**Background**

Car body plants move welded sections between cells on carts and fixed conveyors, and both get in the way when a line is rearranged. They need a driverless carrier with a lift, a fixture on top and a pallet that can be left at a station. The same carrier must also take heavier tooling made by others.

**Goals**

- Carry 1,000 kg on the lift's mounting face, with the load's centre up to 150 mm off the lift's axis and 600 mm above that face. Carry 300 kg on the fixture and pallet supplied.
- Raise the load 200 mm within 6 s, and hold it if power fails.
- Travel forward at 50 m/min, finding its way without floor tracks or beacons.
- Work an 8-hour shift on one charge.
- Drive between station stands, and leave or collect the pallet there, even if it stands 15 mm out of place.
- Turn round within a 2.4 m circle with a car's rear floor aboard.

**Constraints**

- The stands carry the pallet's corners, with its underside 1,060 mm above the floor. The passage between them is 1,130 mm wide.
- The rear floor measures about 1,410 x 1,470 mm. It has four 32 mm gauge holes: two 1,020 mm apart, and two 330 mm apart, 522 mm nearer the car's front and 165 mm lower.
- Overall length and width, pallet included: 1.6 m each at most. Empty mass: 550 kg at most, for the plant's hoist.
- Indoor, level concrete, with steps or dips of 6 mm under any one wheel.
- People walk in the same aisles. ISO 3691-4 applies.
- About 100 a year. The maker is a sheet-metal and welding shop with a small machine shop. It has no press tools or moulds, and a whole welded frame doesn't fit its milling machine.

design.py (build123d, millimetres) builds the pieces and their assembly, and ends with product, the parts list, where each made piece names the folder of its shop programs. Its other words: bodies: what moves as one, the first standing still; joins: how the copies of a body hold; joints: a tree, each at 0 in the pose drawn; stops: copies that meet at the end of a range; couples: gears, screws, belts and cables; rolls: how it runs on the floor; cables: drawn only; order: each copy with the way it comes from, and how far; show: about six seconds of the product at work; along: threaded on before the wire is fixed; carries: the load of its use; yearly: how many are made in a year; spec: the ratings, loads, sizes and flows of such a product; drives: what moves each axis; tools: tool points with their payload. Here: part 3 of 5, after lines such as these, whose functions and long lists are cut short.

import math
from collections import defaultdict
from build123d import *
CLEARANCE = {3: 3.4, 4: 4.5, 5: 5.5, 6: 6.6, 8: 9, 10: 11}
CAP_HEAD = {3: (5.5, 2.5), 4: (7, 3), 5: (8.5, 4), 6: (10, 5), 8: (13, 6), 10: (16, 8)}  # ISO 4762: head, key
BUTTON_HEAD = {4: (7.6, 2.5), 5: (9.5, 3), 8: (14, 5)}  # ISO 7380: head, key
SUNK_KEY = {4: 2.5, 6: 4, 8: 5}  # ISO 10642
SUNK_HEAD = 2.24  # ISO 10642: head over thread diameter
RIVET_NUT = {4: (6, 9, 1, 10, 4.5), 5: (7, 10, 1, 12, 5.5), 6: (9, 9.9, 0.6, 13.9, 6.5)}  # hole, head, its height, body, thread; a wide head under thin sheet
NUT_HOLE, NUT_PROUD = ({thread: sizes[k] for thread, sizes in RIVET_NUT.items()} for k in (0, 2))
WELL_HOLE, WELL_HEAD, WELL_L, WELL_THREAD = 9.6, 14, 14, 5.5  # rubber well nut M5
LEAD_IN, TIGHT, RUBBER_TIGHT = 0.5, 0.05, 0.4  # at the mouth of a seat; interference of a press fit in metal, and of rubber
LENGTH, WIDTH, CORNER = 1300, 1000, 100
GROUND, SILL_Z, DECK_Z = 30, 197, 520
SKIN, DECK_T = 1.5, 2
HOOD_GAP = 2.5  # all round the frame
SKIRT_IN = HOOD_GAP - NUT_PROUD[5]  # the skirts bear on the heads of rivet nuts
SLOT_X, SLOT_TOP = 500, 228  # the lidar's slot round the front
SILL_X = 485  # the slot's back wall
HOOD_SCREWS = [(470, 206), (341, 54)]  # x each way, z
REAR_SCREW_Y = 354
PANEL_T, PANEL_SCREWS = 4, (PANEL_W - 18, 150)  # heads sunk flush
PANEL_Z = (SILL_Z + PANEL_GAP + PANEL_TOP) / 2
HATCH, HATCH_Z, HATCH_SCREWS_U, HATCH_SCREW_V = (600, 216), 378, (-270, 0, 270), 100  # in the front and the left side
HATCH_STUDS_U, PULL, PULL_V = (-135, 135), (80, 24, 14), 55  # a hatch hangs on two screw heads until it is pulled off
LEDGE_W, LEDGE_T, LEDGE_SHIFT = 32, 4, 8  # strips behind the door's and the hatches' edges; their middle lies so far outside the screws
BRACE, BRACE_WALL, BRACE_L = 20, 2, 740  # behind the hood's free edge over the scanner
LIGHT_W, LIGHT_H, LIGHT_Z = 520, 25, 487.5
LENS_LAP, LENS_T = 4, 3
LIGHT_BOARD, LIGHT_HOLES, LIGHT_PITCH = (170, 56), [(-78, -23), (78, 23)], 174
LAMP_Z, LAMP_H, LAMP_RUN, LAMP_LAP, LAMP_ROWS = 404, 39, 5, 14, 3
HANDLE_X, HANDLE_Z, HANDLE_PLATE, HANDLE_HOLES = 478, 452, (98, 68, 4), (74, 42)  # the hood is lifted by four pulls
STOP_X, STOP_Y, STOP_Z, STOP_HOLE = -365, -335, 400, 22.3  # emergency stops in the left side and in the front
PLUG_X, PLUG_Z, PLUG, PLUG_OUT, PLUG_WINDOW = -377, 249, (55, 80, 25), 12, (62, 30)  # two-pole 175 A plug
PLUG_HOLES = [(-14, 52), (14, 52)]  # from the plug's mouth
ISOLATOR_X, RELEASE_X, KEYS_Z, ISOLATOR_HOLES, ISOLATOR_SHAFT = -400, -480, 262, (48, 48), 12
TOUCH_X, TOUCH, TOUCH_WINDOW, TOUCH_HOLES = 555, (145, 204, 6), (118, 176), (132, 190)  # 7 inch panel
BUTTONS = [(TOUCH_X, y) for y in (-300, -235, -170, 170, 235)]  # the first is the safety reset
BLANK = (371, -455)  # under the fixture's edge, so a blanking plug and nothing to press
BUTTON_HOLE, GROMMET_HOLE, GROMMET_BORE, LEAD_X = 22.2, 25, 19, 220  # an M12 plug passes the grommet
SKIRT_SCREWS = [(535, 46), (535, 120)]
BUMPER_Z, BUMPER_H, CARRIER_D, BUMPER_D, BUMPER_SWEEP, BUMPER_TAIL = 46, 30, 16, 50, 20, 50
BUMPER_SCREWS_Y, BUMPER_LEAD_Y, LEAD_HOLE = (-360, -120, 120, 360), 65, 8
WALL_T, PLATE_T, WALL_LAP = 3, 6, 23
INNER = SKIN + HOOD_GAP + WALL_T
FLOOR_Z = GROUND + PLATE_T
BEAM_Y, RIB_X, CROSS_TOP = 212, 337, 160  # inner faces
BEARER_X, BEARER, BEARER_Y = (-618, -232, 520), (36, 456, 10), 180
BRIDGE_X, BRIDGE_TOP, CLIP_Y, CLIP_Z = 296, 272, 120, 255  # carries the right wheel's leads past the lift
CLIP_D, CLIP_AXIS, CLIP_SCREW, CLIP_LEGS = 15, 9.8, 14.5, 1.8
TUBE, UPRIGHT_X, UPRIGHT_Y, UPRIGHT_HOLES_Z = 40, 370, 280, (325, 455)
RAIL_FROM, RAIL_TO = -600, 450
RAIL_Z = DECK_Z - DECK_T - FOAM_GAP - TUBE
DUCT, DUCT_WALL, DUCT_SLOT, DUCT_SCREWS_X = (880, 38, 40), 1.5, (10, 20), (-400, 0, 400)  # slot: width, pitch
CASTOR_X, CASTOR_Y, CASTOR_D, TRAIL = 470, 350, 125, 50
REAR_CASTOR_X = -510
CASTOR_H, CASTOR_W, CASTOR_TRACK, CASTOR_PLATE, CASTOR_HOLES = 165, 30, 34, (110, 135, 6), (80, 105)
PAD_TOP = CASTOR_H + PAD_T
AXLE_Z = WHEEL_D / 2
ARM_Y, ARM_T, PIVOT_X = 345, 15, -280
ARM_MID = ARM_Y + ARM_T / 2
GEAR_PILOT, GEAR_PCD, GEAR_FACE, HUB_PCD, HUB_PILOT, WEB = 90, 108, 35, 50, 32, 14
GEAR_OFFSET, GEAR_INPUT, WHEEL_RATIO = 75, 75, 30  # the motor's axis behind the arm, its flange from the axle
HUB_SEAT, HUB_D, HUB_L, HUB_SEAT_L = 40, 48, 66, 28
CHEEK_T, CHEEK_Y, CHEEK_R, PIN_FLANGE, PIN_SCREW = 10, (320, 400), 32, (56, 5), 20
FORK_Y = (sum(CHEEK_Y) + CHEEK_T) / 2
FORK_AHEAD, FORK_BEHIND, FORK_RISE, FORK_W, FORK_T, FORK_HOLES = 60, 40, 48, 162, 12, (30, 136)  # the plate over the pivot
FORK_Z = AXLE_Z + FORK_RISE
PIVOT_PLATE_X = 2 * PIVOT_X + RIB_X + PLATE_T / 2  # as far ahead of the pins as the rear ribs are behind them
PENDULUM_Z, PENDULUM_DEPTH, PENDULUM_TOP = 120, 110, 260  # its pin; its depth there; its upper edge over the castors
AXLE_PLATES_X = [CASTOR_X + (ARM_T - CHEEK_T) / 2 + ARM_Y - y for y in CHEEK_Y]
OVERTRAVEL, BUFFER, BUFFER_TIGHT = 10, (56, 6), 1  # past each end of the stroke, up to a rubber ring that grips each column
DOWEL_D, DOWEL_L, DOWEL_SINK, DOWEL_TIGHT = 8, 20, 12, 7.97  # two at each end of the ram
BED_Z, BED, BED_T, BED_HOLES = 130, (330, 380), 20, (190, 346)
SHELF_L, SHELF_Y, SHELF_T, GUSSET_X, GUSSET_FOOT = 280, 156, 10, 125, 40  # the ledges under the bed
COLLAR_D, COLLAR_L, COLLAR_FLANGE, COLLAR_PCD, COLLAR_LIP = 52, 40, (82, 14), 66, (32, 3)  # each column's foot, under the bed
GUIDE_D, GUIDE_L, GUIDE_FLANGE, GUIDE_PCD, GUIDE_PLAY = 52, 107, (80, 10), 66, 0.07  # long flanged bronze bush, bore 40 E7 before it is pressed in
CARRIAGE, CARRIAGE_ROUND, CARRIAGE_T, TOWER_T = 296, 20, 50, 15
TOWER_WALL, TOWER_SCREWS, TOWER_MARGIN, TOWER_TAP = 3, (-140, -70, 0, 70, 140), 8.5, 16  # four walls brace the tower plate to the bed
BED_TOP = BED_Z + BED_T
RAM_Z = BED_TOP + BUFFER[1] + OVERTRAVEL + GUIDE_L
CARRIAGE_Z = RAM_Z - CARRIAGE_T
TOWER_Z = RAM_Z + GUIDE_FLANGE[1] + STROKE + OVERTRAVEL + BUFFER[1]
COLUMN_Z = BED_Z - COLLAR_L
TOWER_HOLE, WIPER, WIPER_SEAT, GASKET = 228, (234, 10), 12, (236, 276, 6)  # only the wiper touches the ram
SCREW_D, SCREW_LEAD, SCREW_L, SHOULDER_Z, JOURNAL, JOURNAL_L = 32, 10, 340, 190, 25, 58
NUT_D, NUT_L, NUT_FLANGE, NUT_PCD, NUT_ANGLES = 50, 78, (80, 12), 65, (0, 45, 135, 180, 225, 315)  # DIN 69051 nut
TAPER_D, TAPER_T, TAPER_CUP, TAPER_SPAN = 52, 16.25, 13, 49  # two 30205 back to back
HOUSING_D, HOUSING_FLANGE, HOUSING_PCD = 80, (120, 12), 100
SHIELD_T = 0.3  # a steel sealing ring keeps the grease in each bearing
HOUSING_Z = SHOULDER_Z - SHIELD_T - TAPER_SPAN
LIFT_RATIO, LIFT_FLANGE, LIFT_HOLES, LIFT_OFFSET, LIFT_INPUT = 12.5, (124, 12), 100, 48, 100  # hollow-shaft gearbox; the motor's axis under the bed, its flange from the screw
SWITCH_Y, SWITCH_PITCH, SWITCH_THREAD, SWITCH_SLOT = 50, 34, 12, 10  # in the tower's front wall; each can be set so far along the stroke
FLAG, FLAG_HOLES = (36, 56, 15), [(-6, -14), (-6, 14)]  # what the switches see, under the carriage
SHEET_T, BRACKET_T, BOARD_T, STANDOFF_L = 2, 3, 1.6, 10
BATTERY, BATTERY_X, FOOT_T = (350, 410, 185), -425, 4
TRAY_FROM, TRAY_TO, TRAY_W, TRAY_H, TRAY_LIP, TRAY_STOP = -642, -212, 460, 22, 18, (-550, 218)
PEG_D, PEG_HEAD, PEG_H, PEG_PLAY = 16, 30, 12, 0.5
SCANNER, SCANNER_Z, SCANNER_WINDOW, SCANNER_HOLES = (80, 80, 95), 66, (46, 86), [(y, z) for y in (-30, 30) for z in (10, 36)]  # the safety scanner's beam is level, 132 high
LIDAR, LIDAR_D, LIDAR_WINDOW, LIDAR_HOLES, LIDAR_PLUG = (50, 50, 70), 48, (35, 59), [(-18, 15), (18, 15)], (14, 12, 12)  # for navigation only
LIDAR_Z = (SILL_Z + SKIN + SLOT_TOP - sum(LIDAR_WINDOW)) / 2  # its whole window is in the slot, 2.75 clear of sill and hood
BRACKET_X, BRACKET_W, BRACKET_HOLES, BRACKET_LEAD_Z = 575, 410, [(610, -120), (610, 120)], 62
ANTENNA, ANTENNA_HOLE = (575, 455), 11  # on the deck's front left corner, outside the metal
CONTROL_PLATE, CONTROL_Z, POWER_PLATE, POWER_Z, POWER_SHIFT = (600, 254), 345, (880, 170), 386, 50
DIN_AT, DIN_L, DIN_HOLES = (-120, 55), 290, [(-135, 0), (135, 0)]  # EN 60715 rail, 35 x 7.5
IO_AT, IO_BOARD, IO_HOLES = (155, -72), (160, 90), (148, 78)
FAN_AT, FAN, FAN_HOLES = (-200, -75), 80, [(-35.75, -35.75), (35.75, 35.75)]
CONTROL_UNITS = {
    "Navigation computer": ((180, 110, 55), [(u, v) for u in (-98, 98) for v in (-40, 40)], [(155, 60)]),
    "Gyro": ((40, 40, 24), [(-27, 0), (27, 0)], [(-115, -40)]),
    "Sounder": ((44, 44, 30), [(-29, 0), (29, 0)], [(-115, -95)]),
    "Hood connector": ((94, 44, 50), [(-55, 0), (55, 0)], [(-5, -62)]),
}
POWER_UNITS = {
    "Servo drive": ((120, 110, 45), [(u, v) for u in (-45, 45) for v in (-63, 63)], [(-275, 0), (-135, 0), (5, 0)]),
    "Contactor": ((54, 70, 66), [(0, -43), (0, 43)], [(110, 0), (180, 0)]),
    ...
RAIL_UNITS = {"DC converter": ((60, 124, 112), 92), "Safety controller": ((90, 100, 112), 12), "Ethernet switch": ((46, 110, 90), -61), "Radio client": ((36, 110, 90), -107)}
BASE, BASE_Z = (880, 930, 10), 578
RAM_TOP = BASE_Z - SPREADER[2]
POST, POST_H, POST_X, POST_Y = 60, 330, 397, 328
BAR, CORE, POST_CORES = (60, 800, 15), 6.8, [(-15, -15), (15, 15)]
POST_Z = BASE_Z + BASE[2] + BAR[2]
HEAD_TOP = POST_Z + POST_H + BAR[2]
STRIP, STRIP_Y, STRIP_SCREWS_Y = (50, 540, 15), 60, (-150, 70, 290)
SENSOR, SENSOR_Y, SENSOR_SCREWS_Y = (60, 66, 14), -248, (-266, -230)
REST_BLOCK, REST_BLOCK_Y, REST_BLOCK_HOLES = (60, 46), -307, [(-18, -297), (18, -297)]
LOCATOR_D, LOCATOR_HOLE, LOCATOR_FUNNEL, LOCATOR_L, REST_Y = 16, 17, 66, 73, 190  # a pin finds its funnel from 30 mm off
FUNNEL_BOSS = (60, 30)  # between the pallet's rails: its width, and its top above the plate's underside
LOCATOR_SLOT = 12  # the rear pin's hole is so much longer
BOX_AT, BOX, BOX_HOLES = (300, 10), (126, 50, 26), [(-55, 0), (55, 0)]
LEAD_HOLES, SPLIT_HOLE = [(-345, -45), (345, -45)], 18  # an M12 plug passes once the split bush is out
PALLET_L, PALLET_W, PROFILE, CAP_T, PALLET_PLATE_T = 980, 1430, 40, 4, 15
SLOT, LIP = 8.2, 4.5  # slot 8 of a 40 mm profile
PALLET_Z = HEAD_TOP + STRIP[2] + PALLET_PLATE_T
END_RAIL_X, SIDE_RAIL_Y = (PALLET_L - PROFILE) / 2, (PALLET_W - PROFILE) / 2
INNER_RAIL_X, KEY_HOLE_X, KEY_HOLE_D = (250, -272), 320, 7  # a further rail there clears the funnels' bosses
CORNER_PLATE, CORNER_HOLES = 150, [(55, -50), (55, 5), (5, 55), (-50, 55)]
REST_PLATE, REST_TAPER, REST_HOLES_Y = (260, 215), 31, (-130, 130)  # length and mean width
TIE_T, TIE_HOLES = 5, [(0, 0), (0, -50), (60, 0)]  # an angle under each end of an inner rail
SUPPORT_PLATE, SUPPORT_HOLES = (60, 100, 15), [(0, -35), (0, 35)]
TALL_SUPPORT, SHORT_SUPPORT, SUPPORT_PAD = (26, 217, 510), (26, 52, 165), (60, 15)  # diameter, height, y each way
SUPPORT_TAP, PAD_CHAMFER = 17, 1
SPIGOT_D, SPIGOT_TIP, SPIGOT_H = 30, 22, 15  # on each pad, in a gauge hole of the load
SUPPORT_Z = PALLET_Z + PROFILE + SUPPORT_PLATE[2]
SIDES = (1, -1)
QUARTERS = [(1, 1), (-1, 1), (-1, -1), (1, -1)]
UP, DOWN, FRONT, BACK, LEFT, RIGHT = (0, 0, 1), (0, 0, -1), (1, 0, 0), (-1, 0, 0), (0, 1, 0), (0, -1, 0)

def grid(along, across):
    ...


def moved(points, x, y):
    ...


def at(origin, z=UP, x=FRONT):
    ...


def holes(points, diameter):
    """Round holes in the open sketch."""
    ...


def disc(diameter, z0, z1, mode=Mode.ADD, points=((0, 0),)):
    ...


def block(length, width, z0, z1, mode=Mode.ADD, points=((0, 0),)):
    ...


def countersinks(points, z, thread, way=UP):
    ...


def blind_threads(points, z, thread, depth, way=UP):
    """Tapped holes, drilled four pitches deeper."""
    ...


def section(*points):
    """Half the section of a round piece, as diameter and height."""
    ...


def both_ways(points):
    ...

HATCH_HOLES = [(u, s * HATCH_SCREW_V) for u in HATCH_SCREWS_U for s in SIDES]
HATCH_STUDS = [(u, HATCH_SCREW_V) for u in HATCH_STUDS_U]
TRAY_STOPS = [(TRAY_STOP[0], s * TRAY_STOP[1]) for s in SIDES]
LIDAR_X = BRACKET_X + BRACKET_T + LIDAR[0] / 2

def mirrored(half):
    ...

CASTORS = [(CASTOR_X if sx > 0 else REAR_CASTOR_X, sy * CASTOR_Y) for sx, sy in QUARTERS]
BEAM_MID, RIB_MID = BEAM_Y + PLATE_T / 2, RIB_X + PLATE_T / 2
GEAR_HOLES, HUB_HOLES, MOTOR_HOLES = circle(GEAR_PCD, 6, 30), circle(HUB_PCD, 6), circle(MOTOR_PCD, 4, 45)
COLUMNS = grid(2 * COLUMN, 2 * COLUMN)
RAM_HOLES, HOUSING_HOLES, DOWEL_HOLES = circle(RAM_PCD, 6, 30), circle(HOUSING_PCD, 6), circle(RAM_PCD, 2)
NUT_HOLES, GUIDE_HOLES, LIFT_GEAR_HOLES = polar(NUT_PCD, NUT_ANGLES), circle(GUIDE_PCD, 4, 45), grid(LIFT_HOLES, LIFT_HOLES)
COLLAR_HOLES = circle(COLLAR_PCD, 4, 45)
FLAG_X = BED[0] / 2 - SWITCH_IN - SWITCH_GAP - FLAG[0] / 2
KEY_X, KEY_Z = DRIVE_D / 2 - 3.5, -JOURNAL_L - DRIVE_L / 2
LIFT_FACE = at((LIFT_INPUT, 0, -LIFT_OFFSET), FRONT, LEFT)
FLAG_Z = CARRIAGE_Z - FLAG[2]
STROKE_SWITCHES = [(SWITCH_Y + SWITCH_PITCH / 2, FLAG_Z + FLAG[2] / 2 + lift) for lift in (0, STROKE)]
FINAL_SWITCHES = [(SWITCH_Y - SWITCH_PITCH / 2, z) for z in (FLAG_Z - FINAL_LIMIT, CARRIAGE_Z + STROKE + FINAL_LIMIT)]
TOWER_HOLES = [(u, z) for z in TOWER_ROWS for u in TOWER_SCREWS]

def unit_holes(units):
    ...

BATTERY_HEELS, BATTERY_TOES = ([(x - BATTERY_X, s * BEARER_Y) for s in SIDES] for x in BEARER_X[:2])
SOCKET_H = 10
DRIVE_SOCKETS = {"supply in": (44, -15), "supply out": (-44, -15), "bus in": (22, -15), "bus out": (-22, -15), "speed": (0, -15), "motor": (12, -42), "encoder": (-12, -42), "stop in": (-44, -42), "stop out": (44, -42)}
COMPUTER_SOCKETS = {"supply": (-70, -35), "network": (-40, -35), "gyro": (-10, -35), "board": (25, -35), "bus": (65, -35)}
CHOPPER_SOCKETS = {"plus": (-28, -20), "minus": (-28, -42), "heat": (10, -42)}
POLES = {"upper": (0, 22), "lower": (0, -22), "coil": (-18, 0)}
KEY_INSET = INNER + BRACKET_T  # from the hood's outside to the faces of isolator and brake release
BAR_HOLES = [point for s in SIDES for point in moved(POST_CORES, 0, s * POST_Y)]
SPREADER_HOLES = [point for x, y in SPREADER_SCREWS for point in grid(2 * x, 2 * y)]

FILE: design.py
def make_end_cap():
    with BuildPart() as cap:
        with BuildSketch():
            RectangleRounded(PROFILE, PROFILE, 2)
        extrude(amount=CAP_T)
        disc(CORE + TIGHT, -10, 0)
    return cap.part


def make_corner_plate():
    with BuildPart() as plate:
        block(CORNER_PLATE, CORNER_PLATE, 0, PALLET_PLATE_T)
        countersinks(CORNER_HOLES, 0, 8, DOWN)
    return plate.part


REST_X = (PALLET_L - REST_PLATE[0]) / 2


def make_rest_plate():
    length, width = REST_PLATE
    flare = length / 2 * math.tan(math.radians(REST_TAPER))
    with BuildPart() as plate:
        with BuildSketch():
            Polygon(*mirrored([(-length / 2, flare - width / 2), (length / 2, -flare - width / 2)]), align=None)
        extrude(amount=PALLET_PLATE_T)
        countersinks([(END_RAIL_X - REST_X, y) for y in REST_HOLES_Y] + [(abs(x) - REST_X, 0) for x in INNER_RAIL_X], 0, 8, DOWN)
    return plate.part


def make_locating_plate():  # at the front left, so that the pallet seats one way round
    with BuildPart() as plate:
        add(make_rest_plate())
        disc(FUNNEL_BOSS[0], PALLET_PLATE_T, FUNNEL_BOSS[1], points=[(POST_X - REST_X, 0)])
        with Locations(at((POST_X - REST_X, 0, 0), DOWN)):
            CounterSinkHole(LOCATOR_HOLE / 2, LOCATOR_FUNNEL / 2, counter_sink_angle=90)
    return plate.part


def make_slotted_plate():  # at the rear left: its pin holds the pallet from turning, and is free to lean along the vehicle
    with BuildPart() as plate:
        add(make_rest_plate())
        with BuildSketch(Plane.XY.offset(PALLET_PLATE_T)):
            with Locations((POST_X - REST_X, 0)):
                SlotCenterToCenter(LOCATOR_SLOT, FUNNEL_BOSS[0])
        extrude(amount=FUNNEL_BOSS[1] - PALLET_PLATE_T)
        for width, depth, taper in ((LOCATOR_HOLE, FUNNEL_BOSS[1], 0), (LOCATOR_FUNNEL, (LOCATOR_FUNNEL - LOCATOR_HOLE) / 2, 45)):
            with BuildSketch():
                with Locations((POST_X - REST_X, 0)):
                    SlotCenterToCenter(LOCATOR_SLOT, width)
            extrude(amount=depth, taper=taper, mode=Mode.SUBTRACT)
    return plate.part


def make_tie_plate():
    with BuildPart() as plate:
        with BuildSketch():
            for x, y in TIE_HOLES[1:]:
                with Locations((x / 2, y / 2)):
                    RectangleRounded(abs(x) + PROFILE, abs(y) + PROFILE, 3)
            holes(TIE_HOLES, CLEARANCE[8])
        extrude(amount=TIE_T)
    return plate.part


def make_support_plate():
    with BuildPart() as plate:
        block(*SUPPORT_PLATE[:2], 0, SUPPORT_PLATE[2])
        countersinks(SUPPORT_HOLES, SUPPORT_PLATE[2], 8)
        countersinks([(0, 0)], 0, 8, DOWN)
    return plate.part


def support(diameter, height, _):
    with BuildPart() as post:
        disc(diameter, 0, height)
        chamfer(post.edges().filter_by(GeomType.CIRCLE), LEAD_IN)
        blind_threads([(0, 0)], height, 8, SUPPORT_TAP)
        blind_threads([(0, 0)], 0, 8, SUPPORT_TAP, DOWN)
    return post.part


def make_tall_support():
    return support(*TALL_SUPPORT)


def make_short_support():
    return support(*SHORT_SUPPORT)


PAD_H = SUPPORT_PAD[1] + SPIGOT_H


def pad_profile():
    (diameter, height), c = SUPPORT_PAD, PAD_CHAMFER
    return [(diameter - 2 * c, 0), (diameter, c), (diameter, height - c), (diameter - 2 * c, height), (SPIGOT_D, height), (SPIGOT_D, height + SPIGOT_H / 2), (SPIGOT_TIP, PAD_H)]


def make_support_pad():
    with BuildPart() as pad:
        revolve(section((0, 0), *pad_profile(), (0, PAD_H)), Axis.Z)
        countersinks([(0, 0)], PAD_H, 8)
    return pad.part


def make_slot_nut():
    with BuildPart() as nut:
        with BuildSketch(Plane.YZ.offset(-8)):
            Polygon((-6.75, 0), (-6.75, -4), (-4.35, -6.4), (4.35, -6.4), (6.75, -4), (6.75, 0), (3.9, 0), (3.9, 1.2), (-3.9, 1.2), (-3.9, 0), align=None)
        extrude(amount=22)
        disc(3.5, -7.7, -6, points=[(11.6, 0)])  # sprung ball
        disc(8, -8, 2, Mode.SUBTRACT)
    return nut.part


# ---------------------------------------------------------------- the load: a car's welded rear floor, its pressings drawn thick

PAN_Z = SUPPORT_Z + SHORT_SUPPORT[1] + SUPPORT_PAD[1]
MEMBER_Z = SUPPORT_Z + TALL_SUPPORT[1] + SUPPORT_PAD[1]
SILL_Y, MEMBER_Y, HEEL_X, KICK_X, KICK_Y, TAIL_X = (640, 725), (470, 600), -810, -570, 520, 595
SILL_VIEW = [(-745, 1076), (-330, 1070), (-285, 1056), (-240, 1044), (-212, 1075), (-205, 1230), (-184, 1329), (-201, 1357), (-236, 1362), (-293, 1296), (-384, 1244), (-510, 1230), (-758, 1226)]
DOOR_RIM = [(-758, 1228), (-510, 1232), (-384, 1246), (-293, 1298), (-232, 1362)]
KICK_VIEW = [(KICK_X - 12, 1190), (-200, 1212), (-110, 1326), (-257, 1290), (-335, 1310), (-470, 1371), (KICK_X, 1362)]
MEMBER_VIEW = [(-260, 1170), (-136, 1204), (50, MEMBER_Z), (TAIL_X, MEMBER_Z), (TAIL_X, 1345), (50, 1347), (-118, 1330), (-260, 1310)]


def pressing(view, y0, y1, radius, corners=0):
    """A pressed member: its side view from y0 to y1, with round edges."""
    with BuildPart() as member:
        with BuildSketch(Plane.XZ.offset(-y0)) as side:
            Polygon(*view, align=None)
            if corners:
                fillet(side.vertices(), corners)
        extrude(amount=y0 - y1)
        ends = member.faces().sort_by(Axis.Y)
        fillet(ends[0].edges() + ends[-1].edges(), radius)
    return member.part

def make_car_floor():
    with BuildPart() as floor:
        with BuildSketch(Plane.XY.offset(1082)) as pan:  # seat pan and heel board
            Polygon(*mirrored([(HEEL_X, -490), (HEEL_X + 30, -720), (-220, -SILL_Y[0] - 20)]), align=None)
            fillet(pan.vertices().group_by(Axis.X)[0], 150)
        extrude(amount=142)
        fillet(floor.edges().group_by(Axis.Z)[-1], 12)
        with BuildSketch(Plane.XY.offset(1082)):
            Polygon(*mirrored([(HEEL_X + 8, -485), (HEEL_X + 38, -SILL_Y[0]), (-228, -SILL_Y[0])]), align=None)
        extrude(amount=125, mode=Mode.SUBTRACT)
        with BuildSketch(Plane.YZ.offset(HEEL_X - 1)):  # tunnel
            Polygon((-150, 1080), (150, 1080), (88, 1216), (-88, 1216), align=None)
        extrude(amount=200, mode=Mode.SUBTRACT)
        with BuildSketch(Plane.YZ.offset(HEEL_X - 1)):  # scalloped weld flange
            with Locations(*[(s * y, 1068) for s in SIDES for y in range(220, 700, 110)]):
                Circle(24)
        extrude(amount=56, mode=Mode.SUBTRACT)
        block(90, 2 * SILL_Y[0] + 10, PAN_Z, 1215, points=[(INNER_RAIL_X[1], 0)])  # cross member on the short supports
        add(pressing(KICK_VIEW, -KICK_Y, KICK_Y, 18, 20))  # seat back wall
        with BuildSketch(Plane.XZ):  # boot floor
            Polygon((-250, 1280), (-100, 1310), (TAIL_X, 1335), (TAIL_X, 1351), (40, 1353), (-130, 1332), (-250, 1296), align=None)
        extrude(amount=MEMBER_Y[1] - 10, both=True)
        with BuildSketch(Plane.YZ.offset(KICK_X - 20)):  # openings and swages in the wall
            with Locations(*[(y, 1277) for y in (-443, 30, 490)]):
                RectangleRounded(50, 22, 8)
            with Locations(*[(y, 1300) for y in (-490, -240, 125, 415)]):
                Rectangle(34, 130)
            with Locations(*[(y, 1277) for y in (-342, -202, 68, 158, 358)]):
                Circle(5)
        extrude(amount=26, mode=Mode.SUBTRACT)
        block(18, 30, 1350, 1376, points=[(KICK_X + 12, y) for y in (-420, -150, -25, 440)])  # seat hooks
        with BuildSketch(Plane.XZ.offset(90)):  # belt anchor
            Polygon((-125, 1325), (-108, 1325), (-92, 1380), (-70, 1380), (-52, 1325), (-35, 1325), (-60, 1404), (-100, 1404), align=None)
        extrude(amount=30)
        with BuildSketch(Plane.XZ.offset(20)):  # its hinge tube
            with Locations((-80, 1396)):
                Circle(9)
                Circle(5, mode=Mode.SUBTRACT)
        extrude(amount=110)
        with BuildSketch(Plane.XY.offset(1075)) as well:  # spare wheel well
            with Locations((225, 0)):
                RectangleRounded(730, 700, 200)
        extrude(amount=265)
        with BuildSketch(Plane.XZ):
            Polygon((-200, 1050), (700, 1050), (700, 1136), (300, 1088), (-200, 1070), align=None)
        extrude(amount=400, both=True, mode=Mode.SUBTRACT)
        with BuildSketch(Plane.XY.offset(1140)):
            with Locations((235, 0)):
                RectangleRounded(660, 660, 190)
        extrude(amount=265, mode=Mode.SUBTRACT)
        for x, y in ((402, 350), (482, 327)):  # beads up the well's sides, and a stud below
            disc(12, 1130, 1175, points=[(x, s * y) for s in SIDES])
        disc(8, 1090, 1110, points=[(405, -330)])
        with BuildSketch(Plane.YZ.offset(TAIL_X - 12)):  # rear panel
            Polygon((-610, 1345), (-610, 1196), (-530, 1196), (-500, 1220), (-420, 1214), (-340, 1122), (340, 1122), (420, 1214), (500, 1220), (530, 1196), (610, 1196), (610, 1345), align=None)
        extrude(amount=14)
        for side in SIDES:
            add(pressing(MEMBER_VIEW, side * MEMBER_Y[0], side * MEMBER_Y[1], 10, 12))  # rear member
            with BuildSketch(Plane.XZ.offset(-side * MEMBER_Y[1])):  # its brackets
                with Locations((92, 1304)):
                    RectangleRounded(86, 76, 12)
                with Locations((410, 1303)):
                    RectangleRounded(36, 80, 8)
            extrude(amount=-side * 18)
            with BuildSketch(Plane.XZ.offset(-side * MEMBER_Y[1])):  # its holes
                with Locations((-119, 1232), (-105, 1272), (166, 1301), (251, 1301)):
                    Circle(5)
                with Locations((538, 1304)):
                    SlotOverall(22, 14)
            extrude(amount=side * 12, mode=Mode.SUBTRACT)
            with BuildSketch(Plane.XZ.offset(-side * (MEMBER_Y[1] - 10))):  # its weld flange and swage
                with Locations((365, 1340)):
                    Rectangle(450, 6)
            extrude(amount=-side * 30)
            with BuildSketch(Plane.XZ.offset(-side * MEMBER_Y[1])):
                with Locations((342, 1290)):
                    SlotOverall(44, 24)
            extrude(amount=-side * 3)
            disc(26, MEMBER_Z - 16, MEMBER_Z, points=[(134, side * 535)])  # spring seat
            with BuildSketch(Plane.XZ.offset(-side * SILL_Y[0])):  # sill, rising to the wheel arch
                Polygon(*SILL_VIEW, align=None)
            extrude(amount=-side * (SILL_Y[1] - SILL_Y[0]))
            with BuildSketch(Plane.XZ.offset(-side * SILL_Y[1])):  # pocket at the cut end, and the lower weld flange's step
                with Locations((-722, 1155)):
                    RectangleRounded(30, 90, 12)
                with Locations((-540, 1074)):
                    Rectangle(440, 36)
                with Locations((-580, 1190)):
                    RectangleRounded(230, 24, 8)
            extrude(amount=side * 25, mode=Mode.SUBTRACT)
            with BuildSketch(Plane.XZ.offset(-side * SILL_Y[1])):  # door rim, doubler and swages
                with BuildLine():
                    Polyline(*moved(DOOR_RIM, 0, -12), *moved(DOOR_RIM[::-1], -6, 8), close=True)
                make_face()
                with Locations((-572, 1136)):
                    RectangleRounded(236, 68, 6)
                with Locations((-424, 1158), (-368, 1163), (-322, 1168)):
                    SlotOverall(112, 24, rotation=90)
                with Locations((-268, 1235), (-264, 1143)):
                    Circle(14)
                with Locations((-222, 1200)):
                    Rectangle(20, 230)
                with Locations((-240, 1227)):  # lug
                    Circle(13)
                holes([(-243, 1227)], 10)
            extrude(amount=-side * 9)
        for x, (_, _, y), z in zip(INNER_RAIL_X, (TALL_SUPPORT, SHORT_SUPPORT), (MEMBER_Z, PAN_Z)):  # gauge holes
            disc(SPIGOT_D + 2, z, z + SPIGOT_H + 2, Mode.SUBTRACT, [(x, s * y) for s in SIDES])
    return floor.part


# ---------------------------------------------------------------- standard fasteners


def shank(thread, length):
    tip = min(0.6, thread / 8)
    return [(0, -length), (thread - 2 * tip, -length), (thread, tip - length)]


def hex_socket(key, top, depth):
    with BuildSketch(Plane.XY.offset(top)) as hexagon:
        RegularPolygon(key / 2, 6, major_radius=False)
    extrude(hexagon.sketch, amount=-depth, mode=Mode.SUBTRACT)


def make_cap_screw(thread, length):
    head, key = CAP_HEAD[thread]
    with BuildPart() as screw:
        revolve(section(*shank(thread, length), (thread, 0), (head, 0), (head, 0.9 * thread), (head - 0.18 * thread, thread), (0, thread)), Axis.Z)
        hex_socket(key, thread, 0.55 * thread)
    return screw.part


def make_button_screw(thread, length):
    (head, key), high = BUTTON_HEAD[thread], 0.55 * thread
    with BuildPart() as screw:
        revolve(section(*shank(thread, length), (thread, 0), (head, 0), (head, 0.15 * high), (0.8 * head, 0.6 * high), (0.45 * head, high), (0, high)), Axis.Z)
        hex_socket(key, high, 0.6 * high)
    return screw.part


def make_sunk_screw(thread, length):
    head = SUNK_HEAD * thread
    with BuildPart() as screw:
        revolve(section(*shank(thread, length), (thread, (thread - head) / 2), (head, 0), (0, 0)), Axis.Z)
        hex_socket(SUNK_KEY[thread], 0, 0.44 * thread)
    return screw.part


def make_stop_nut():
    with BuildPart() as nut:
        with BuildSketch():
            RegularPolygon(3.5, 6, major_radius=False)
            holes([(0, 0)], 4)
        extrude(amount=3.2)
    return nut.part


def make_plug_nut():
    with BuildPart() as nut:
        with BuildSketch():
            RegularPolygon(5, 6, major_radius=False)
        extrude(amount=5.2)
        disc(9.4, 5.2, 7)
        disc(6, 0, 7, Mode.SUBTRACT)
    return nut.part


def make_rivet_nut(thread):
    """Swollen to fill its hole, but without the collar that folds up behind the wall"""
    hole, head, proud, body, tapped = RIVET_NUT[thread]
    neck = 1.15 * thread
    with BuildPart() as nut:
        revolve(section((thread, -body), (hole - 0.8, -body), (hole, 0.4 - body), (hole, 0), (head, 0), (head, proud), (neck, proud), (neck, tapped - body), (thread, tapped - body)), Axis.Z)
    return nut.part


def make_dowel():
    with BuildPart() as dowel:
        disc(DOWEL_D, 0, DOWEL_L)
        chamfer(dowel.edges().filter_by(GeomType.CIRCLE), DOWEL_D / 10)
    return dowel.part


def make_well_nut():  # the hood slides down over its tapered head; drawn without the bulge behind the wall
    with BuildPart() as nut:
        revolve(section((5, -WELL_L), (WELL_HOLE - 1, -WELL_L), (WELL_HOLE + RUBBER_TIGHT, 2 - WELL_L), (WELL_HOLE + RUBBER_TIGHT, 0), (WELL_HEAD, 0), (WELL_HEAD, 0.5), (WELL_HEAD - 4, HOOD_GAP), (5.2, HOOD_GAP), (5.2, WELL_THREAD - WELL_L), (5, WELL_THREAD - WELL_L)), Axis.Z)
    return nut.part


# ---------------------------------------------------------------- where each copy stands

PLACES = defaultdict(list)
SCREWS = {}  # piece: standard, thread, length
STANDARDS = {"Cap": "ISO4762", "Button": "ISO7380", "Sunk": "ISO10642"}
HERE = Location()


def put(piece, *places):
    """Places copies of a piece, and gives their names."""
    first = len(PLACES[piece])
    PLACES[piece] += places
    return [f"{piece}-{first + k + 1}" for k in range(len(places))]


def put_unit(pieces, *places):
    """Places the parts of a bought unit; a list of names for each unit."""
    return [[put(piece, place)[0] for piece in pieces] for place in places]


def on(frames, points, z=0, way=UP):
    return [frame * at((x, y, z), way) for frame in frames for x, y in points]


def screws(kind, thread, length, places):
    piece = f"{kind} screw M{thread}x{length}"
    SCREWS[piece] = (STANDARDS[kind], thread, length)
    return put(piece, *places)


def rivet_nuts(thread, places, under):
    """A rivet nut for each screw, its head's top so far under the screw's head."""
    return put(f"Rivet nut M{thread}", *[place * Pos(0, 0, -under - NUT_PROUD[thread]) for place in places])


def flat(lists):
    return [item for items in lists for item in items]


def on_side(side, x, z, inset=0):
    return at((x, side * (WIDTH / 2 - inset), z), (0, side, 0), (-side, 0, 0))


def on_rear(y, z, inset=0):
    return at((inset - LENGTH / 2, y, z), BACK, RIGHT)


def across(x, side=1, thickness=PLATE_T):
    """An upright plate across the vehicle, its middle at x, its own x toward that side."""
    return at((x - side * thickness / 2, 0, 0), (side, 0, 0), (0, side, 0))


ENDS = [HERE, Rot(0, 0, 180)]
CENTRE = [(0, 0)]

# Frame
base_plate = put("Base plate", Pos(0, 0, GROUND))
beams = put("Main beam", at((0, BEAM_Y + PLATE_T, 0), RIGHT), at((0, -BEAM_Y, 0), RIGHT))
cross_plates = put("Cross plate", *[across(s * RIB_MID) for s in SIDES])
axle_plates = put("Axle plate", *[across(x, 1, CHEEK_T) for x in AXLE_PLATES_X])
pivot_plate, bridge = put("Pivot plate", across(PIVOT_PLATE_X)), put("Cable bridge", across(BRIDGE_X + PLATE_T / 2))
FORKS = [Pos(PIVOT_X, s * FORK_Y, FORK_Z) for s in SIDES]
fork_pads = put("Fork pad", *[fork * at((0, 0, FORK_T if s > 0 else 2 * FORK_T), (0, 0, s)) for s, fork in zip(SIDES, FORKS)])
gussets = put("Bed gusset", *[across(sx * GUSSET_X, sy, SHELF_T) for sx, sy in QUARTERS])
bed_ledges = put("Bed ledge", *on(ENDS, CENTRE, BED_Z - SHELF_T))
ribs = flat(put("Rib" if sx > 0 else "Rear rib", across(sx * RIB_MID, sy)) for sx, sy in QUARTERS)
feet = put("Upright foot", *[at((0, 0, CASTOR_H if sx == sy else PAD_TOP), (0, 0, sx * sy), (sx, 0, 0)) for sx, sy in QUARTERS])
walls = put("Front wall", ENDS[0]) + put("Rear wall", ENDS[1])
bearers = put("Bearer", *[Pos(x, 0, SILL_Z - BEARER[2]) for x in BEARER_X])
uprights = put("Upright", *[Pos(sx * UPRIGHT_X, sy * UPRIGHT_Y, PAD_TOP) for sx, sy in QUARTERS])
deck_rails = put("Deck rail", *[at((RAIL_FROM, s * UPRIGHT_Y, RAIL_Z + TUBE / 2), FRONT, (0, s, 0)) for s in SIDES])
cross_rails = put("Cross rail", *[at((s * UPRIGHT_X, TUBE / 2 - UPRIGHT_Y, RAIL_Z + TUBE / 2), LEFT) for s in SIDES])
KEYS = [on_side(1, x, KEYS_Z, KEY_INSET) for x in (ISOLATOR_X, RELEASE_X)]
key_plate = put("Key plate", on_side(1, 0, 0, KEY_INSET))
isolator, knob, brake_release = put("Isolator", KEYS[0]), put("Isolator knob", KEYS[0]), put("Brake release", KEYS[1])
key_screws = screws("Button", 4, 10, on(KEYS, grid(*ISOLATOR_HOLES), BRACKET_T))

# Castors: the front ones on the pendulum axle, the rear ones on the swing arms
SWIVELS = [Pos(x, y, CASTOR_H) for x, y in CASTORS]
castor_plates, forks = put("Castor plate", *SWIVELS), put("Castor fork", *SWIVELS)
castor_wheels = [put("Castor wheel", *[at((x + TRAIL, y + s * CASTOR_TRACK / 2, CASTOR_D / 2), LEFT) for s in SIDES]) for x, y in CASTORS]
castor_screws = [screws("Cap", 10, 16, on([swivel], grid(*CASTOR_HOLES), -CASTOR_PLATE[2], DOWN)) for swivel in SWIVELS]

# Drive units, left and right; the third hub and pin are the front axle's
MOTOR_PARTS = ("Motor stator", "Motor rotor", "Motor brake", "Motor encoder")
ARMS = [at((0, s * ARM_Y, AXLE_Z), (0, s, 0)) for s in SIDES]
MOTOR_Y = ARM_Y - GEAR_OFFSET
WHEEL_MOTORS = [at((GEAR_INPUT, s * MOTOR_Y, AXLE_Z), BACK, UP) for s in SIDES]
HUBS = [frame * Pos(0, 0, ARM_T - HUB_SEAT_L) for frame in on(ARMS, [(PIVOT_X, 0)]) + [at((CASTOR_X + ARM_T / 2, 0, PENDULUM_Z), BACK, LEFT)]]
PINS = [at((PIVOT_X, s * (CHEEK_Y[1] + CHEEK_T), AXLE_Z), (0, s, 0)) for s in SIDES] + [at((AXLE_PLATES_X[0] + CHEEK_T / 2, 0, PENDULUM_Z), FRONT, LEFT)]
arms = put("Swing arm", *[at((0, s * ARM_MID + ARM_T / 2, AXLE_Z), RIGHT) for s in SIDES])
arm_pads = put("Arm pad", *[at((REAR_CASTOR_X, s * CASTOR_Y, z), (0, 0, s)) for s, z in zip(SIDES, (CASTOR_H, PAD_TOP))])
front_axle, axle_pads = put("Front axle", across(CASTOR_X, 1, ARM_T)), put("Axle pad", *[Pos(CASTOR_X, s * CASTOR_Y, CASTOR_H) for s in SIDES])
hubs = put("Pivot hub", *HUBS)
outer_bushes, inner_bushes = put("Pivot bush", *on(HUBS, CENTRE, HUB_L)), put("Pivot bush", *on(HUBS, CENTRE, 0, DOWN))
wheel_cases, wheel_outputs = put("Wheel gearbox", *ARMS), put("Wheel gearbox output", *ARMS)
wheel_inputs = put("Wheel gearbox input", *[arm * at((GEAR_INPUT, 0, -GEAR_OFFSET), FRONT, (0, -s, 0)) for s, arm in zip(SIDES, ARMS)])
gearbox_screws = [screws("Cap", 8, 25, on([arm], GEAR_HOLES, ARM_T)) for arm in ARMS]
wheels = put_unit(("Wheel core", "Wheel tread"), *ARMS)
wheel_screws = [screws("Cap", 8, 30, on([arm], HUB_HOLES, GEAR_FACE + WEB)) for arm in ARMS]
fork_plates = put("Fork plate", *FORKS)
cheeks = [put("Pivot cheek", *[at((PIVOT_X, s * (y + CHEEK_T / 2) + CHEEK_T / 2, AXLE_Z), RIGHT) for y in CHEEK_Y]) for s in SIDES]
pins = put("Pivot pin", *PINS)
pin_screws = screws("Cap", 6, 14, on(PINS, [(PIN_SCREW, 0)], PIN_FLANGE[1]))
fork_screws = screws("Cap", 10, 25, on(FORKS, grid(*FORK_HOLES), 0, DOWN))

# Three motors: left wheel, right wheel, lift
LIFT_GEAR = Pos(0, 0, BED_Z)
MOTORS = [*WHEEL_MOTORS, LIFT_GEAR * at((LIFT_INPUT, 0, -LIFT_OFFSET), BACK, LEFT)]
motors = put_unit(MOTOR_PARTS, *MOTORS)
motor_screws = [screws("Cap", 6, 20, on([motor], MOTOR_HOLES, -10, DOWN)) for motor in MOTORS]

# Lift drive
bed, bed_screws = put("Lift bed", at((0, 0, BED_Z), UP, LEFT)), screws("Cap", 10, 25, on([HERE], grid(*BED_HOLES), BED_Z - SHELF_T, DOWN))
housing = put("Bearing housing", Pos(0, 0, HOUSING_Z))
housing_screws = screws("Cap", 8, 25, on([HERE], HOUSING_HOLES, BED_TOP + HOUSING_FLANGE[1]))
tapers = put_unit(("Taper cup", "Taper cone"), Pos(0, 0, HOUSING_Z + TAPER_SPAN - TAPER_T), at((0, 0, HOUSING_Z + TAPER_T), DOWN))
grease_rings = put("Grease ring", Pos(0, 0, HOUSING_Z + TAPER_SPAN), at((0, 0, HOUSING_Z), DOWN))
ball_screw, key = put("Ball screw", Pos(0, 0, SHOULDER_Z)), put("Parallel key", Pos(KEY_X, 0, SHOULDER_Z + KEY_Z))
ball_nut = put("Ball nut", Pos(0, 0, CARRIAGE_Z))
lock_nut = put("Lock nut", at((0, 0, HOUSING_Z - SHIELD_T), DOWN))
lift_case, lift_output = put("Lift gearbox", LIFT_GEAR), put("Lift gearbox output", LIFT_GEAR)
lift_input = put("Lift gearbox input", LIFT_GEAR * LIFT_FACE)
lift_gear_screws = screws("Cap", 8, 25, on([LIFT_GEAR], LIFT_GEAR_HOLES, -LIFT_FLANGE[1], DOWN))

# Lift tower
GUIDES, COLLARS = on([HERE], COLUMNS, RAM_Z), on([HERE], COLUMNS, BED_Z)
columns, collars = put("Guide column", *on([HERE], COLUMNS, COLUMN_Z)), put("Column collar", *COLLARS)
collar_screws = screws("Cap", 8, 30, on(COLLARS, COLLAR_HOLES, -COLLAR_FLANGE[1], DOWN))
low_buffers, high_buffers = (put("Lift buffer", *on([HERE], COLUMNS, z)) for z in (BED_TOP, TOWER_Z - BUFFER[1]))
carriage = put("Carriage", Pos(0, 0, CARRIAGE_Z))
nut_screws = screws("Cap", 8, 25, on([HERE], NUT_HOLES, CARRIAGE_Z - NUT_FLANGE[1], DOWN))
guide_bushes = put("Guide bush", *GUIDES)
guide_screws = screws("Cap", 6, 16, on(GUIDES, GUIDE_HOLES, GUIDE_FLANGE[1] - 6.1))
ram = put("Ram", Pos(0, 0, RAM_Z))
dowels = put("Dowel", *on([HERE], DOWEL_HOLES, RAM_Z + DOWEL_SINK, DOWN), *on([HERE], DOWEL_HOLES, RAM_TOP - DOWEL_SINK))
ram_screws = screws("Cap", 8, 65, on([HERE], RAM_HOLES, CARRIAGE_Z, DOWN))
tower = put("Tower plate", at((0, 0, TOWER_Z + TOWER_T), DOWN, LEFT))
TOWER_FACES = [at((x * BED[0] / 2, y * BED[1] / 2, 0), (x, y, 0), (-y, x, 0)) for x, y, _ in (FRONT, BACK, LEFT, RIGHT)]
tower_walls = put("Tower end", *TOWER_FACES[:2]) + put("Tower side", *TOWER_FACES[2:])
tower_screws = screws("Cap", 8, 16, on(TOWER_FACES, TOWER_HOLES, TOWER_WALL))
wiper = put("Wiper", Pos(0, 0, TOWER_Z + WIPER_SEAT - WIPER[1]))
FLAG_AT = Pos(FLAG_X, SWITCH_Y, FLAG_Z)
flag, flag_screws = put("Switch flag", FLAG_AT), screws("Cap", 6, 25, on([FLAG_AT], FLAG_HOLES, 0, DOWN))
lift_switches = put("Lift switch", *on(TOWER_FACES[:1], STROKE_SWITCHES, TOWER_WALL)) + put("Final limit switch", *on(TOWER_FACES[:1], FINAL_SWITCHES, TOWER_WALL))
switch_nuts = put("Switch nut", *on(TOWER_FACES[:1], STROKE_SWITCHES + FINAL_SWITCHES, 0, DOWN))
CLIPS = [at((BRIDGE_X + PLATE_T, s * CLIP_Y, CLIP_Z), FRONT, DOWN) for s in SIDES]
clips, clip_screws = put("Cable clip", *CLIPS), screws("Button", 5, 8, on(CLIPS, [(CLIP_SCREW, 0)], CLIP_LEGS))

# Scanner, lidar and battery
scanner_bracket = put("Scanner bracket", Pos(BRACKET_X, 0, FLOOR_Z))
bracket_screws = screws("Cap", 6, 10, on([HERE], BRACKET_HOLES, FLOOR_Z + BRACKET_T))
SCANNER_BACK, LIDAR_BACK = (at((BRACKET_X, 0, z), BACK, RIGHT) for z in (SCANNER_Z, LIDAR_Z))
scanner, lidar = put("Scanner", Pos(BRACKET_X + BRACKET_T + SCANNER[0] / 2, 0, SCANNER_Z)), put("Lidar", Pos(LIDAR_X, 0, LIDAR_Z))
scanner_screws = screws("Cap", 5, 12, on([SCANNER_BACK], SCANNER_HOLES)) + screws("Cap", 4, 10, on([LIDAR_BACK], LIDAR_HOLES))
bracket_bush = put("Lead bush", at((BRACKET_X, BUMPER_LEAD_Y, BRACKET_LEAD_Z), BACK, UP))
sill = put("Scanner sill", Pos(SILL_X, 0, SILL_Z))
sill_screws = screws("Button", 8, 10, on([HERE], [(BEARER_X[2], s * BEARER_Y) for s in SIDES], SILL_Z + SKIN))
PACK = Pos(BATTERY_X, 0, SILL_Z + SHEET_T)
tray, battery = put("Battery tray", Pos(0, 0, SILL_Z)), put("Battery", PACK)
stop_nuts = put("Stop nut", *on([HERE], TRAY_STOPS, SILL_Z + TRAY_H - SHEET_T, DOWN))
tray_stop_screws = screws("Button", 4, 8, on([HERE], TRAY_STOPS, SILL_Z + TRAY_H))
pegs, peg_screws = put("Battery peg", *on([PACK], BATTERY_TOES)), screws("Cap", 8, 25, on([PACK], BATTERY_TOES, PEG_H))
battery_screws = screws("Cap", 8, 16, on([PACK], BATTERY_HEELS, FOOT_T))

# Control plate at the front, power plate on the left
PLATE_OUT = TUBE / 2 + NUT_PROUD[6] + PLATE_T
CONTROL, POWER = at((UPRIGHT_X + PLATE_OUT, 0, CONTROL_Z), FRONT, LEFT), at((0, UPRIGHT_Y + PLATE_OUT, POWER_Z), LEFT, BACK)
DIN, IO = CONTROL * Pos(*DIN_AT), CONTROL * Pos(*IO_AT, STANDOFF_L)
control_plate, power_plate = put("Control plate", CONTROL * Pos(0, 0, -PLATE_T)), put("Power plate", POWER * Pos(0, 0, -PLATE_T))
control_units = flat(put(name, *on([CONTROL], places)) for name, (_, _, places) in CONTROL_UNITS.items())
power_units = flat(put(name, *on([POWER], places)) for name, (_, _, places) in POWER_UNITS.items())
control_unit_screws = screws("Cap", 4, 10, on([CONTROL], unit_holes(CONTROL_UNITS), 4))
power_unit_screws = screws("Cap", 4, 10, on([POWER], unit_holes(POWER_UNITS), 4))
din_rail, din_screws = put("Mounting rail", DIN), screws("Cap", 4, 6, on([DIN], DIN_HOLES, 1))
rail_units = flat(put(name, DIN * Pos(u, 0)) for name, (_, u) in RAIL_UNITS.items())
fan, fan_screws = put("Fan", CONTROL * Pos(*FAN_AT)), screws("Cap", 4, 30, on([CONTROL], moved(FAN_HOLES, *FAN_AT), 25))
board_standoffs = put("Board standoff", *on([IO], grid(*IO_HOLES), -STANDOFF_L))
io_board, io_screws = put("IO board", IO), screws("Cap", 3, 8, on([IO], grid(*IO_HOLES), BOARD_T))
CONTROL_FIXINGS = on([CONTROL], [(s * UPRIGHT_Y, z - CONTROL_Z) for s in SIDES for z in UPRIGHT_HOLES_Z])
POWER_FIXINGS = on([POWER], [(s * UPRIGHT_X, z - POWER_Z) for s in SIDES for z in UPRIGHT_HOLES_Z])
control_screws, power_screws = screws("Cap", 6, 20, CONTROL_FIXINGS), screws("Cap", 6, 20, POWER_FIXINGS)
upright_nuts = rivet_nuts(6, CONTROL_FIXINGS + POWER_FIXINGS, PLATE_T)
DUCTS = [at((0, s * (UPRIGHT_Y + TUBE / 2 + NUT_PROUD[4]), RAIL_Z + TUBE / 2), (0, s, 0)) for s in SIDES]
ducts, duct_covers = put("Wiring duct", *DUCTS), put("Duct cover", *DUCTS)
DUCT_FIXINGS = on(DUCTS, [(x, 0) for x in DUCT_SCREWS_X], DUCT_WALL)
duct_screws, rail_nuts = screws("Button", 4, 12, DUCT_FIXINGS), rivet_nuts(4, DUCT_FIXINGS, DUCT_WALL)
deck_foam = put("Deck foam", *[Pos((RAIL_FROM + RAIL_TO) / 2, s * UPRIGHT_Y, RAIL_Z + TUBE) for s in SIDES])
tie_mounts = put("Tie mount", *on([HERE], [(s * LEAD_X, -UPRIGHT_Y) for s in SIDES], RAIL_Z, DOWN))

# Skirts and bumpers
BUMPERS = [end * Pos(LENGTH / 2 - SKIRT_IN, 0, BUMPER_Z) for end in ENDS]
skirts = put("Front skirt", ENDS[0]) + put("Skirt", ENDS[1])
SKIRT_FIXINGS = [on_side(s, x, z, SKIRT_IN) for s in SIDES for x, z in both_ways(SKIRT_SCREWS)]
BUMPER_FIXINGS = [bumper * at((3, y, 0), FRONT, UP) for bumper in BUMPERS for y in BUMPER_SCREWS_Y]
carriers, contact_edges = put("Bumper carrier", *BUMPERS), put("Contact edge", *BUMPERS)
skirt_screws, bumper_screws = screws("Button", 5, 14, SKIRT_FIXINGS), screws("Button", 5, 18, BUMPER_FIXINGS)
bumper_bushes = put("Lead bush", *[bumper * at((SKIRT_IN - INNER, BUMPER_LEAD_Y, 0), BACK, UP) for bumper in BUMPERS])

# Hood
DECK = Pos(0, 0, DECK_Z)
LAMPS = [Pos(sx * (LENGTH / 2 - CORNER), sy * (WIDTH / 2 - CORNER), LAMP_Z) * Rot(0, 0, 90 * k) for k, (sx, sy) in enumerate(QUARTERS)]
LIGHTS = [on_rear(k * LIGHT_PITCH, LIGHT_Z, SKIN + STANDOFF_L + BOARD_T) for k in (-1, 0, 1)]
HANDLES = [on_side(sy, sx * HANDLE_X, HANDLE_Z) for sx, sy in QUARTERS]
STOPS = [at((LENGTH / 2, STOP_Y, STOP_Z), FRONT, LEFT), on_side(1, STOP_X, STOP_Z)]
CHARGER = Pos(PLUG_X, -WIDTH / 2 - PLUG_OUT, PLUG_Z - PLUG[2] / 2)
hood_sides = put("Hood side", HERE) + put("Hood wrap", HERE)
deck = put("Deck", DECK * Pos(0, 0, -DECK_T))
HOOD_FIXINGS = [on_side(s, x, z) for s in SIDES for x, z in both_ways(HOOD_SCREWS)] + [on_rear(s * REAR_SCREW_Y, HOOD_SCREWS[0][1]) for s in SIDES]
hood_screws, well_nuts = screws("Button", 5, 18, HOOD_FIXINGS), put("Well nut", *on(HOOD_FIXINGS, CENTRE, -SKIN - HOOD_GAP))
wall_nuts = rivet_nuts(5, SKIRT_FIXINGS, SKIN) + rivet_nuts(5, BUMPER_FIXINGS, SKIN + 3)
HATCHES, DOOR = [at((LENGTH / 2 - SKIN, 0, HATCH_Z), FRONT, LEFT), on_side(1, 0, HATCH_Z, SKIN)], on_rear(0, PANEL_Z, SKIN)
hatches, hatch_screws = put("Hatch", *HATCHES), screws("Button", 4, 6, on(HATCHES, HATCH_HOLES, SKIN))
hatch_pulls, hatch_studs = put("Hatch pull", *on(HATCHES, [(0, PULL_V)], SKIN)), screws("Cap", 4, 6, on(HATCHES, HATCH_STUDS))
hatch_ledges = put("Hatch ledge", *[hatch * Rot(0, 0, turn) * Pos(0, HATCH_SCREW_V, -LEDGE_T) for hatch in HATCHES for turn in (0, 180)])
door, door_screws = put("Battery door", DOOR), screws("Sunk", 4, 8, on([DOOR], grid(*PANEL_SCREWS), PANEL_T))
door_ledges = put("Door ledge", *[DOOR * Rot(0, 0, turn) * Pos(0, PANEL_SCREWS[0] / 2, -LEDGE_T) for turn in (90, 270)])
brace = put("Hood brace", at((LENGTH / 2 - SKIN - BRACE / 2, -BRACE_L / 2, SLOT_TOP + BRACE / 2), LEFT))
lamp_backs = put("Lamp back", *LAMPS)
LAMP_NAMES = ["Front lamp strip" if sx > 0 else "Rear lamp strip" for sx, _ in QUARTERS]
lamp_strips = [put(name, lamp) for name, lamp in zip(LAMP_NAMES, LAMPS)]
lens = put("Status lens", on_rear(0, LIGHT_Z, SKIN + LENS_T))
light_rails = put("Light rail", *[LIGHTS[1] * Rot(0, 0, turn) * Pos(0, LIGHT_HOLES[1][1], BOARD_T) for turn in (0, 180)])
status_boards, status_screws = put("Status board", *LIGHTS), screws("Cap", 3, 8, on(LIGHTS, LIGHT_HOLES, 0, DOWN))
handle_plates = put("Handle plate", *HANDLES)
handles = put_unit(("Handle cup", "Handle paddle"), *on(HANDLES, CENTRE, -SKIN))

handle_screws = screws("Sunk", 4, 14, on(HANDLES, grid(*HANDLE_HOLES), HANDLE_PLATE[2]))
stop_bodies, stop_heads, stop_rings, stop_contacts = (put(f"Stop {part}", *STOPS) for part in ("body", "head", "ring", "contacts"))
plug_bracket = put("Plug bracket", CHARGER * at((0, PLUG_OUT + SKIN, PLUG[2]), UP, LEFT))
plug, plug_screws = put("Charging plug", CHARGER), screws("Cap", 6, 35, on([CHARGER], PLUG_HOLES, 0, DOWN))
plug_nuts = put("Plug nut", *on([CHARGER], PLUG_HOLES, PLUG[2] + BRACKET_T))
touch_panel = put("Touch panel", DECK * Pos(TOUCH_X, 0))
touch_screws = screws("Cap", 3, 6, on([DECK], moved(grid(*TOUCH_HOLES), TOUCH_X, 0), -DECK_T, DOWN))
buttons, button_nuts = put("Push button", *on([DECK], BUTTONS)), put("Button nut", *on([DECK], BUTTONS))
blank, ram_gasket = put("Blanking plug", DECK * Pos(*BLANK)), put("Ram gasket", DECK * Pos(0, 0, -DECK_T - GASKET[2]))
grommets = put("Grommet", *on([DECK], [(s * LEAD_X, 0) for s in SIDES]))
antenna = put("Antenna", DECK * Pos(*ANTENNA))

# Fixture
FIXTURE = Pos(0, 0, BASE_Z + BASE[2])
FEET, HEADS = ([Pos(s * POST_X, 0, z - BAR[2]) for s in SIDES] for z in (POST_Z, HEAD_TOP))
fixture_base, base_screws = put("Fixture base", Pos(0, 0, BASE_Z)), screws("Cap", 8, 45, on([FIXTURE], RAM_HOLES))
spreader, spreader_screws = put("Spreader", at((0, 0, BASE_Z), DOWN)), screws("Sunk", 8, 30, on([HERE], SPREADER_HOLES, RAM_TOP, DOWN))
foot_bars, head_bars = put("Foot bar", *FEET), put("Head bar", *HEADS)
posts = put("Post", *on(FEET, [(0, s * POST_Y) for s in SIDES], BAR[2]))
post_foot_screws, post_head_screws = screws("Sunk", 8, 45, on(FEET, BAR_HOLES, -BASE[2], DOWN)), screws("Sunk", 8, 35, on(HEADS, BAR_HOLES, BAR[2]))
locators = put("Locating pin", *on(HEADS, [(0, REST_Y)]))
strips, sensors, rest_blocks = (put(piece, *on(HEADS, CENTRE, BAR[2])) for piece in ("Rest strip", "Pallet sensor", "Rest block"))
strip_screws = screws("Sunk", 6, 25, on(HEADS, [(0, y) for y in STRIP_SCREWS_Y[:-1]] + REST_BLOCK_HOLES, BAR[2] + STRIP[2]) + on(HEADS, [(0, y) for y in SENSOR_SCREWS_Y], BAR[2] + SENSOR[2]))
strip_screws += screws("Sunk", 6, 35, on(HEADS, [(0, STRIP_SCREWS_Y[-1])], BAR[2] + STRIP[2]))
box, box_screws = put("Junction box", FIXTURE * Pos(*BOX_AT)), screws("Cap", 5, 14, on([FIXTURE], moved(BOX_HOLES, *BOX_AT), 6))
base_bushes = put("Split bush", *on([HERE], LEAD_HOLES, BASE_Z, DOWN))

# Pallet
RAIL_MID, UNDER = PALLET_Z + PROFILE / 2, PALLET_Z - PALLET_PLATE_T
CORNER_AT = (PALLET_L / 2 - CORNER_PLATE / 2, PALLET_W / 2 - CORNER_PLATE / 2)
CORNERS = [Pos(sx * CORNER_AT[0], sy * CORNER_AT[1], UNDER) * Rot(0, 0, 90 * k) for k, (sx, sy) in enumerate(QUARTERS)]
SUPPORTS = [Pos(x, s * size[2], PALLET_Z + PROFILE) for x, size in zip(INNER_RAIL_X, (TALL_SUPPORT, SHORT_SUPPORT)) for s in SIDES]
inner_rails = put("Inner rail", *[at((x, 0, RAIL_MID), LEFT) for x in INNER_RAIL_X])
side_rails = put("Side rail", *[at((0, s * SIDE_RAIL_Y, RAIL_MID), FRONT, LEFT) for s in SIDES])
end_rails = put("End rail", *[at((s * END_RAIL_X, 0, RAIL_MID), LEFT) for s in SIDES])
end_caps = [put("End cap", *[at((sx * END_RAIL_X, s * (PALLET_W / 2 - CAP_T), RAIL_MID), (0, s, 0)) for sx in SIDES]) for s in SIDES]
corner_plates = put("Corner plate", *CORNERS)
rest_plates = flat(put(name, at((sx * REST_X, sy * REST_Y, UNDER), UP, (sx, 0, 0))) for name, (sx, sy) in zip(("Locating plate", "Slotted plate", "Rest plate", "Rest plate"), QUARTERS))
tie_plates = put("Tie plate", *[at((x, s * SIDE_RAIL_Y, PALLET_Z - TIE_T * (s > 0)), (0, 0, s)) for x in INNER_RAIL_X for s in SIDES])
support_plates = put("Support plate", *SUPPORTS)
supports = put("Tall support", *on(SUPPORTS[:2], CENTRE, SUPPORT_PLATE[2])) + put("Short support", *on(SUPPORTS[2:], CENTRE, SUPPORT_PLATE[2]))
SUPPORT_TOPS = on(SUPPORTS[:2], CENTRE, SUPPORT_PLATE[2] + TALL_SUPPORT[1]) + on(SUPPORTS[2:], CENTRE, SUPPORT_PLATE[2] + SHORT_SUPPORT[1])
support_pads = put("Support pad", *SUPPORT_TOPS)
pad_screws, support_screws = screws("Sunk", 8, 45, on(SUPPORT_TOPS, CENTRE, PAD_H)), screws("Sunk", 8, 30, on(SUPPORTS, CENTRE, 0, DOWN))
# Screws into the rails' lower slots
UNDER_END = [(sx * END_RAIL_X, sy * y) for sx, sy in QUARTERS for y in [CORNER_AT[1] + v for _, v in CORNER_HOLES[:2]] + [REST_Y + v for v in REST_HOLES_Y]]
UNDER_SIDE = [(sx * (CORNER_AT[0] + u), sy * SIDE_RAIL_Y) for sx, sy in QUARTERS for u, _ in CORNER_HOLES[2:]]
UNDER_INNER = [(x, s * REST_Y) for x in INNER_RAIL_X for s in SIDES]
TIE_SIDE, TIE_INNER = ([(x + u, s * (SIDE_RAIL_Y + v)) for x in INNER_RAIL_X for s in SIDES for u, v in points] for points in (TIE_HOLES[::2], TIE_HOLES[1:2]))
pallet_screws = screws("Sunk", 8, 25, on([HERE], UNDER_END + UNDER_SIDE + UNDER_INNER, UNDER, DOWN)) + screws("Cap", 8, 16, on([HERE], TIE_SIDE + TIE_INNER, PALLET_Z - TIE_T, DOWN))
support_plate_screws = screws("Sunk", 8, 25, on(SUPPORTS, SUPPORT_HOLES, SUPPORT_PLATE[2]))
inner_nuts = put("Slot nut", *[at((x, y, PALLET_Z + LIP), DOWN, LEFT) for x, y in UNDER_INNER + TIE_INNER], *[support * at((u, v, -LIP), UP, LEFT) for support in SUPPORTS for u, v in SUPPORT_HOLES])
side_nuts = put("Slot nut", *[at((x, y, PALLET_Z + LIP), DOWN) for x, y in UNDER_SIDE + TIE_SIDE])
end_nuts = put("Slot nut", *[at((x, y, PALLET_Z + LIP), DOWN, LEFT) for x, y in UNDER_END])
car_floor = put("Car floor", HERE)


def copies(piece, shape):
    return [place * shape for place in PLACES[piece]]


# ---------------------------------------------------------------- cables under the hood

RED, BLACK, MOTOR_LEAD, DATA, GREY, BLUE = "red rubber", "black rubber", "#e8731a rubber", "green rubber", "grey rubber", "blue rubber"
BEND = 3.6  # radius over the cable's diameter
POWER_D, MOTOR_D, ENCODER_D, DATA_D, SIGNAL_D = 7.5, 8.5, 6, 5, 4  # 16 mm2; 3 x 4 and 2 x 0.5 mm2; screened pairs; 0.25 to 2.5 mm2


def spot(frame, x, y, z):
    return [round(v, 2) for v in (frame * Pos(x, y, z)).position]


def aim(frame, way):
    return [round(v, 6) + 0.0 for v in (frame * Pos(*way)).position - frame.position]


def cable(d, finish, *way, body="frame"):
    """A cable along straights with round corners. A body's name in the way hands it on to that body, and the corner before it hangs free."""
    corners = []
    for item in way:
        if isinstance(item, str):
            body, corners[-1] = item, (None, corners[-1][1])
        else:
            corners.append((body, Vector(*item)))
    runs = [(b - a).normalized() for (_, a), (_, b) in zip(corners, corners[1:])]
    through = [(*corners[0], runs[0])]
    for (owner, corner), before, after in zip(corners[1:], runs, runs[1:]):
        reach = max(BEND * d * math.tan(math.radians(before.get_angle(after)) / 2), 2)
        if owner:
            through += [(owner, corner - before * reach, before), (owner, corner + after * reach, after)]
    through.append((*corners[-1], runs[-1]))
    return {"d": d, "finish": finish, "through": [[owner, [round(v, 1) for v in point], [round(v, 3) for v in heading]] for owner, point, heading in through]}


def out_of(frame, u, v, w, out):
    """A cable's end on its socket, and the first corner in front of it."""
    return [spot(frame, u, v, w), spot(frame, u, v, w + out)]


def socket(plate, units, name, k, place, out, shift=0):
    (_, _, depth), _, places = units[name]
    return out_of(plate, places[k][0] + place[0] + shift, places[k][1] + place[1], depth + SOCKET_H, out)


def at_drive(k, name, out, shift=0):
    return socket(POWER, POWER_UNITS, "Servo drive", k, DRIVE_SOCKETS[name], out, shift)


def at_contactor(k, name, out, shift=0):
    return socket(POWER, POWER_UNITS, "Contactor", k, POLES[name], out, shift)


def at_computer(name, out):
    return socket(CONTROL, CONTROL_UNITS, "Navigation computer", 0, COMPUTER_SOCKETS[name], out)


def at_unit(name, pole, out, shift=0):
    return socket(POWER, POWER_UNITS, name, 0, (POLES | CHOPPER_SOCKETS)[pole], out, shift)


def bowed(start, end, rise):
    """From socket to socket on the power plate, round the leads that stand between them."""
    middle = (Vector(*start[1]) + Vector(*end[1])) / 2 + Vector(0, 0, rise)
    return [*start, tuple(middle), *end[::-1]]
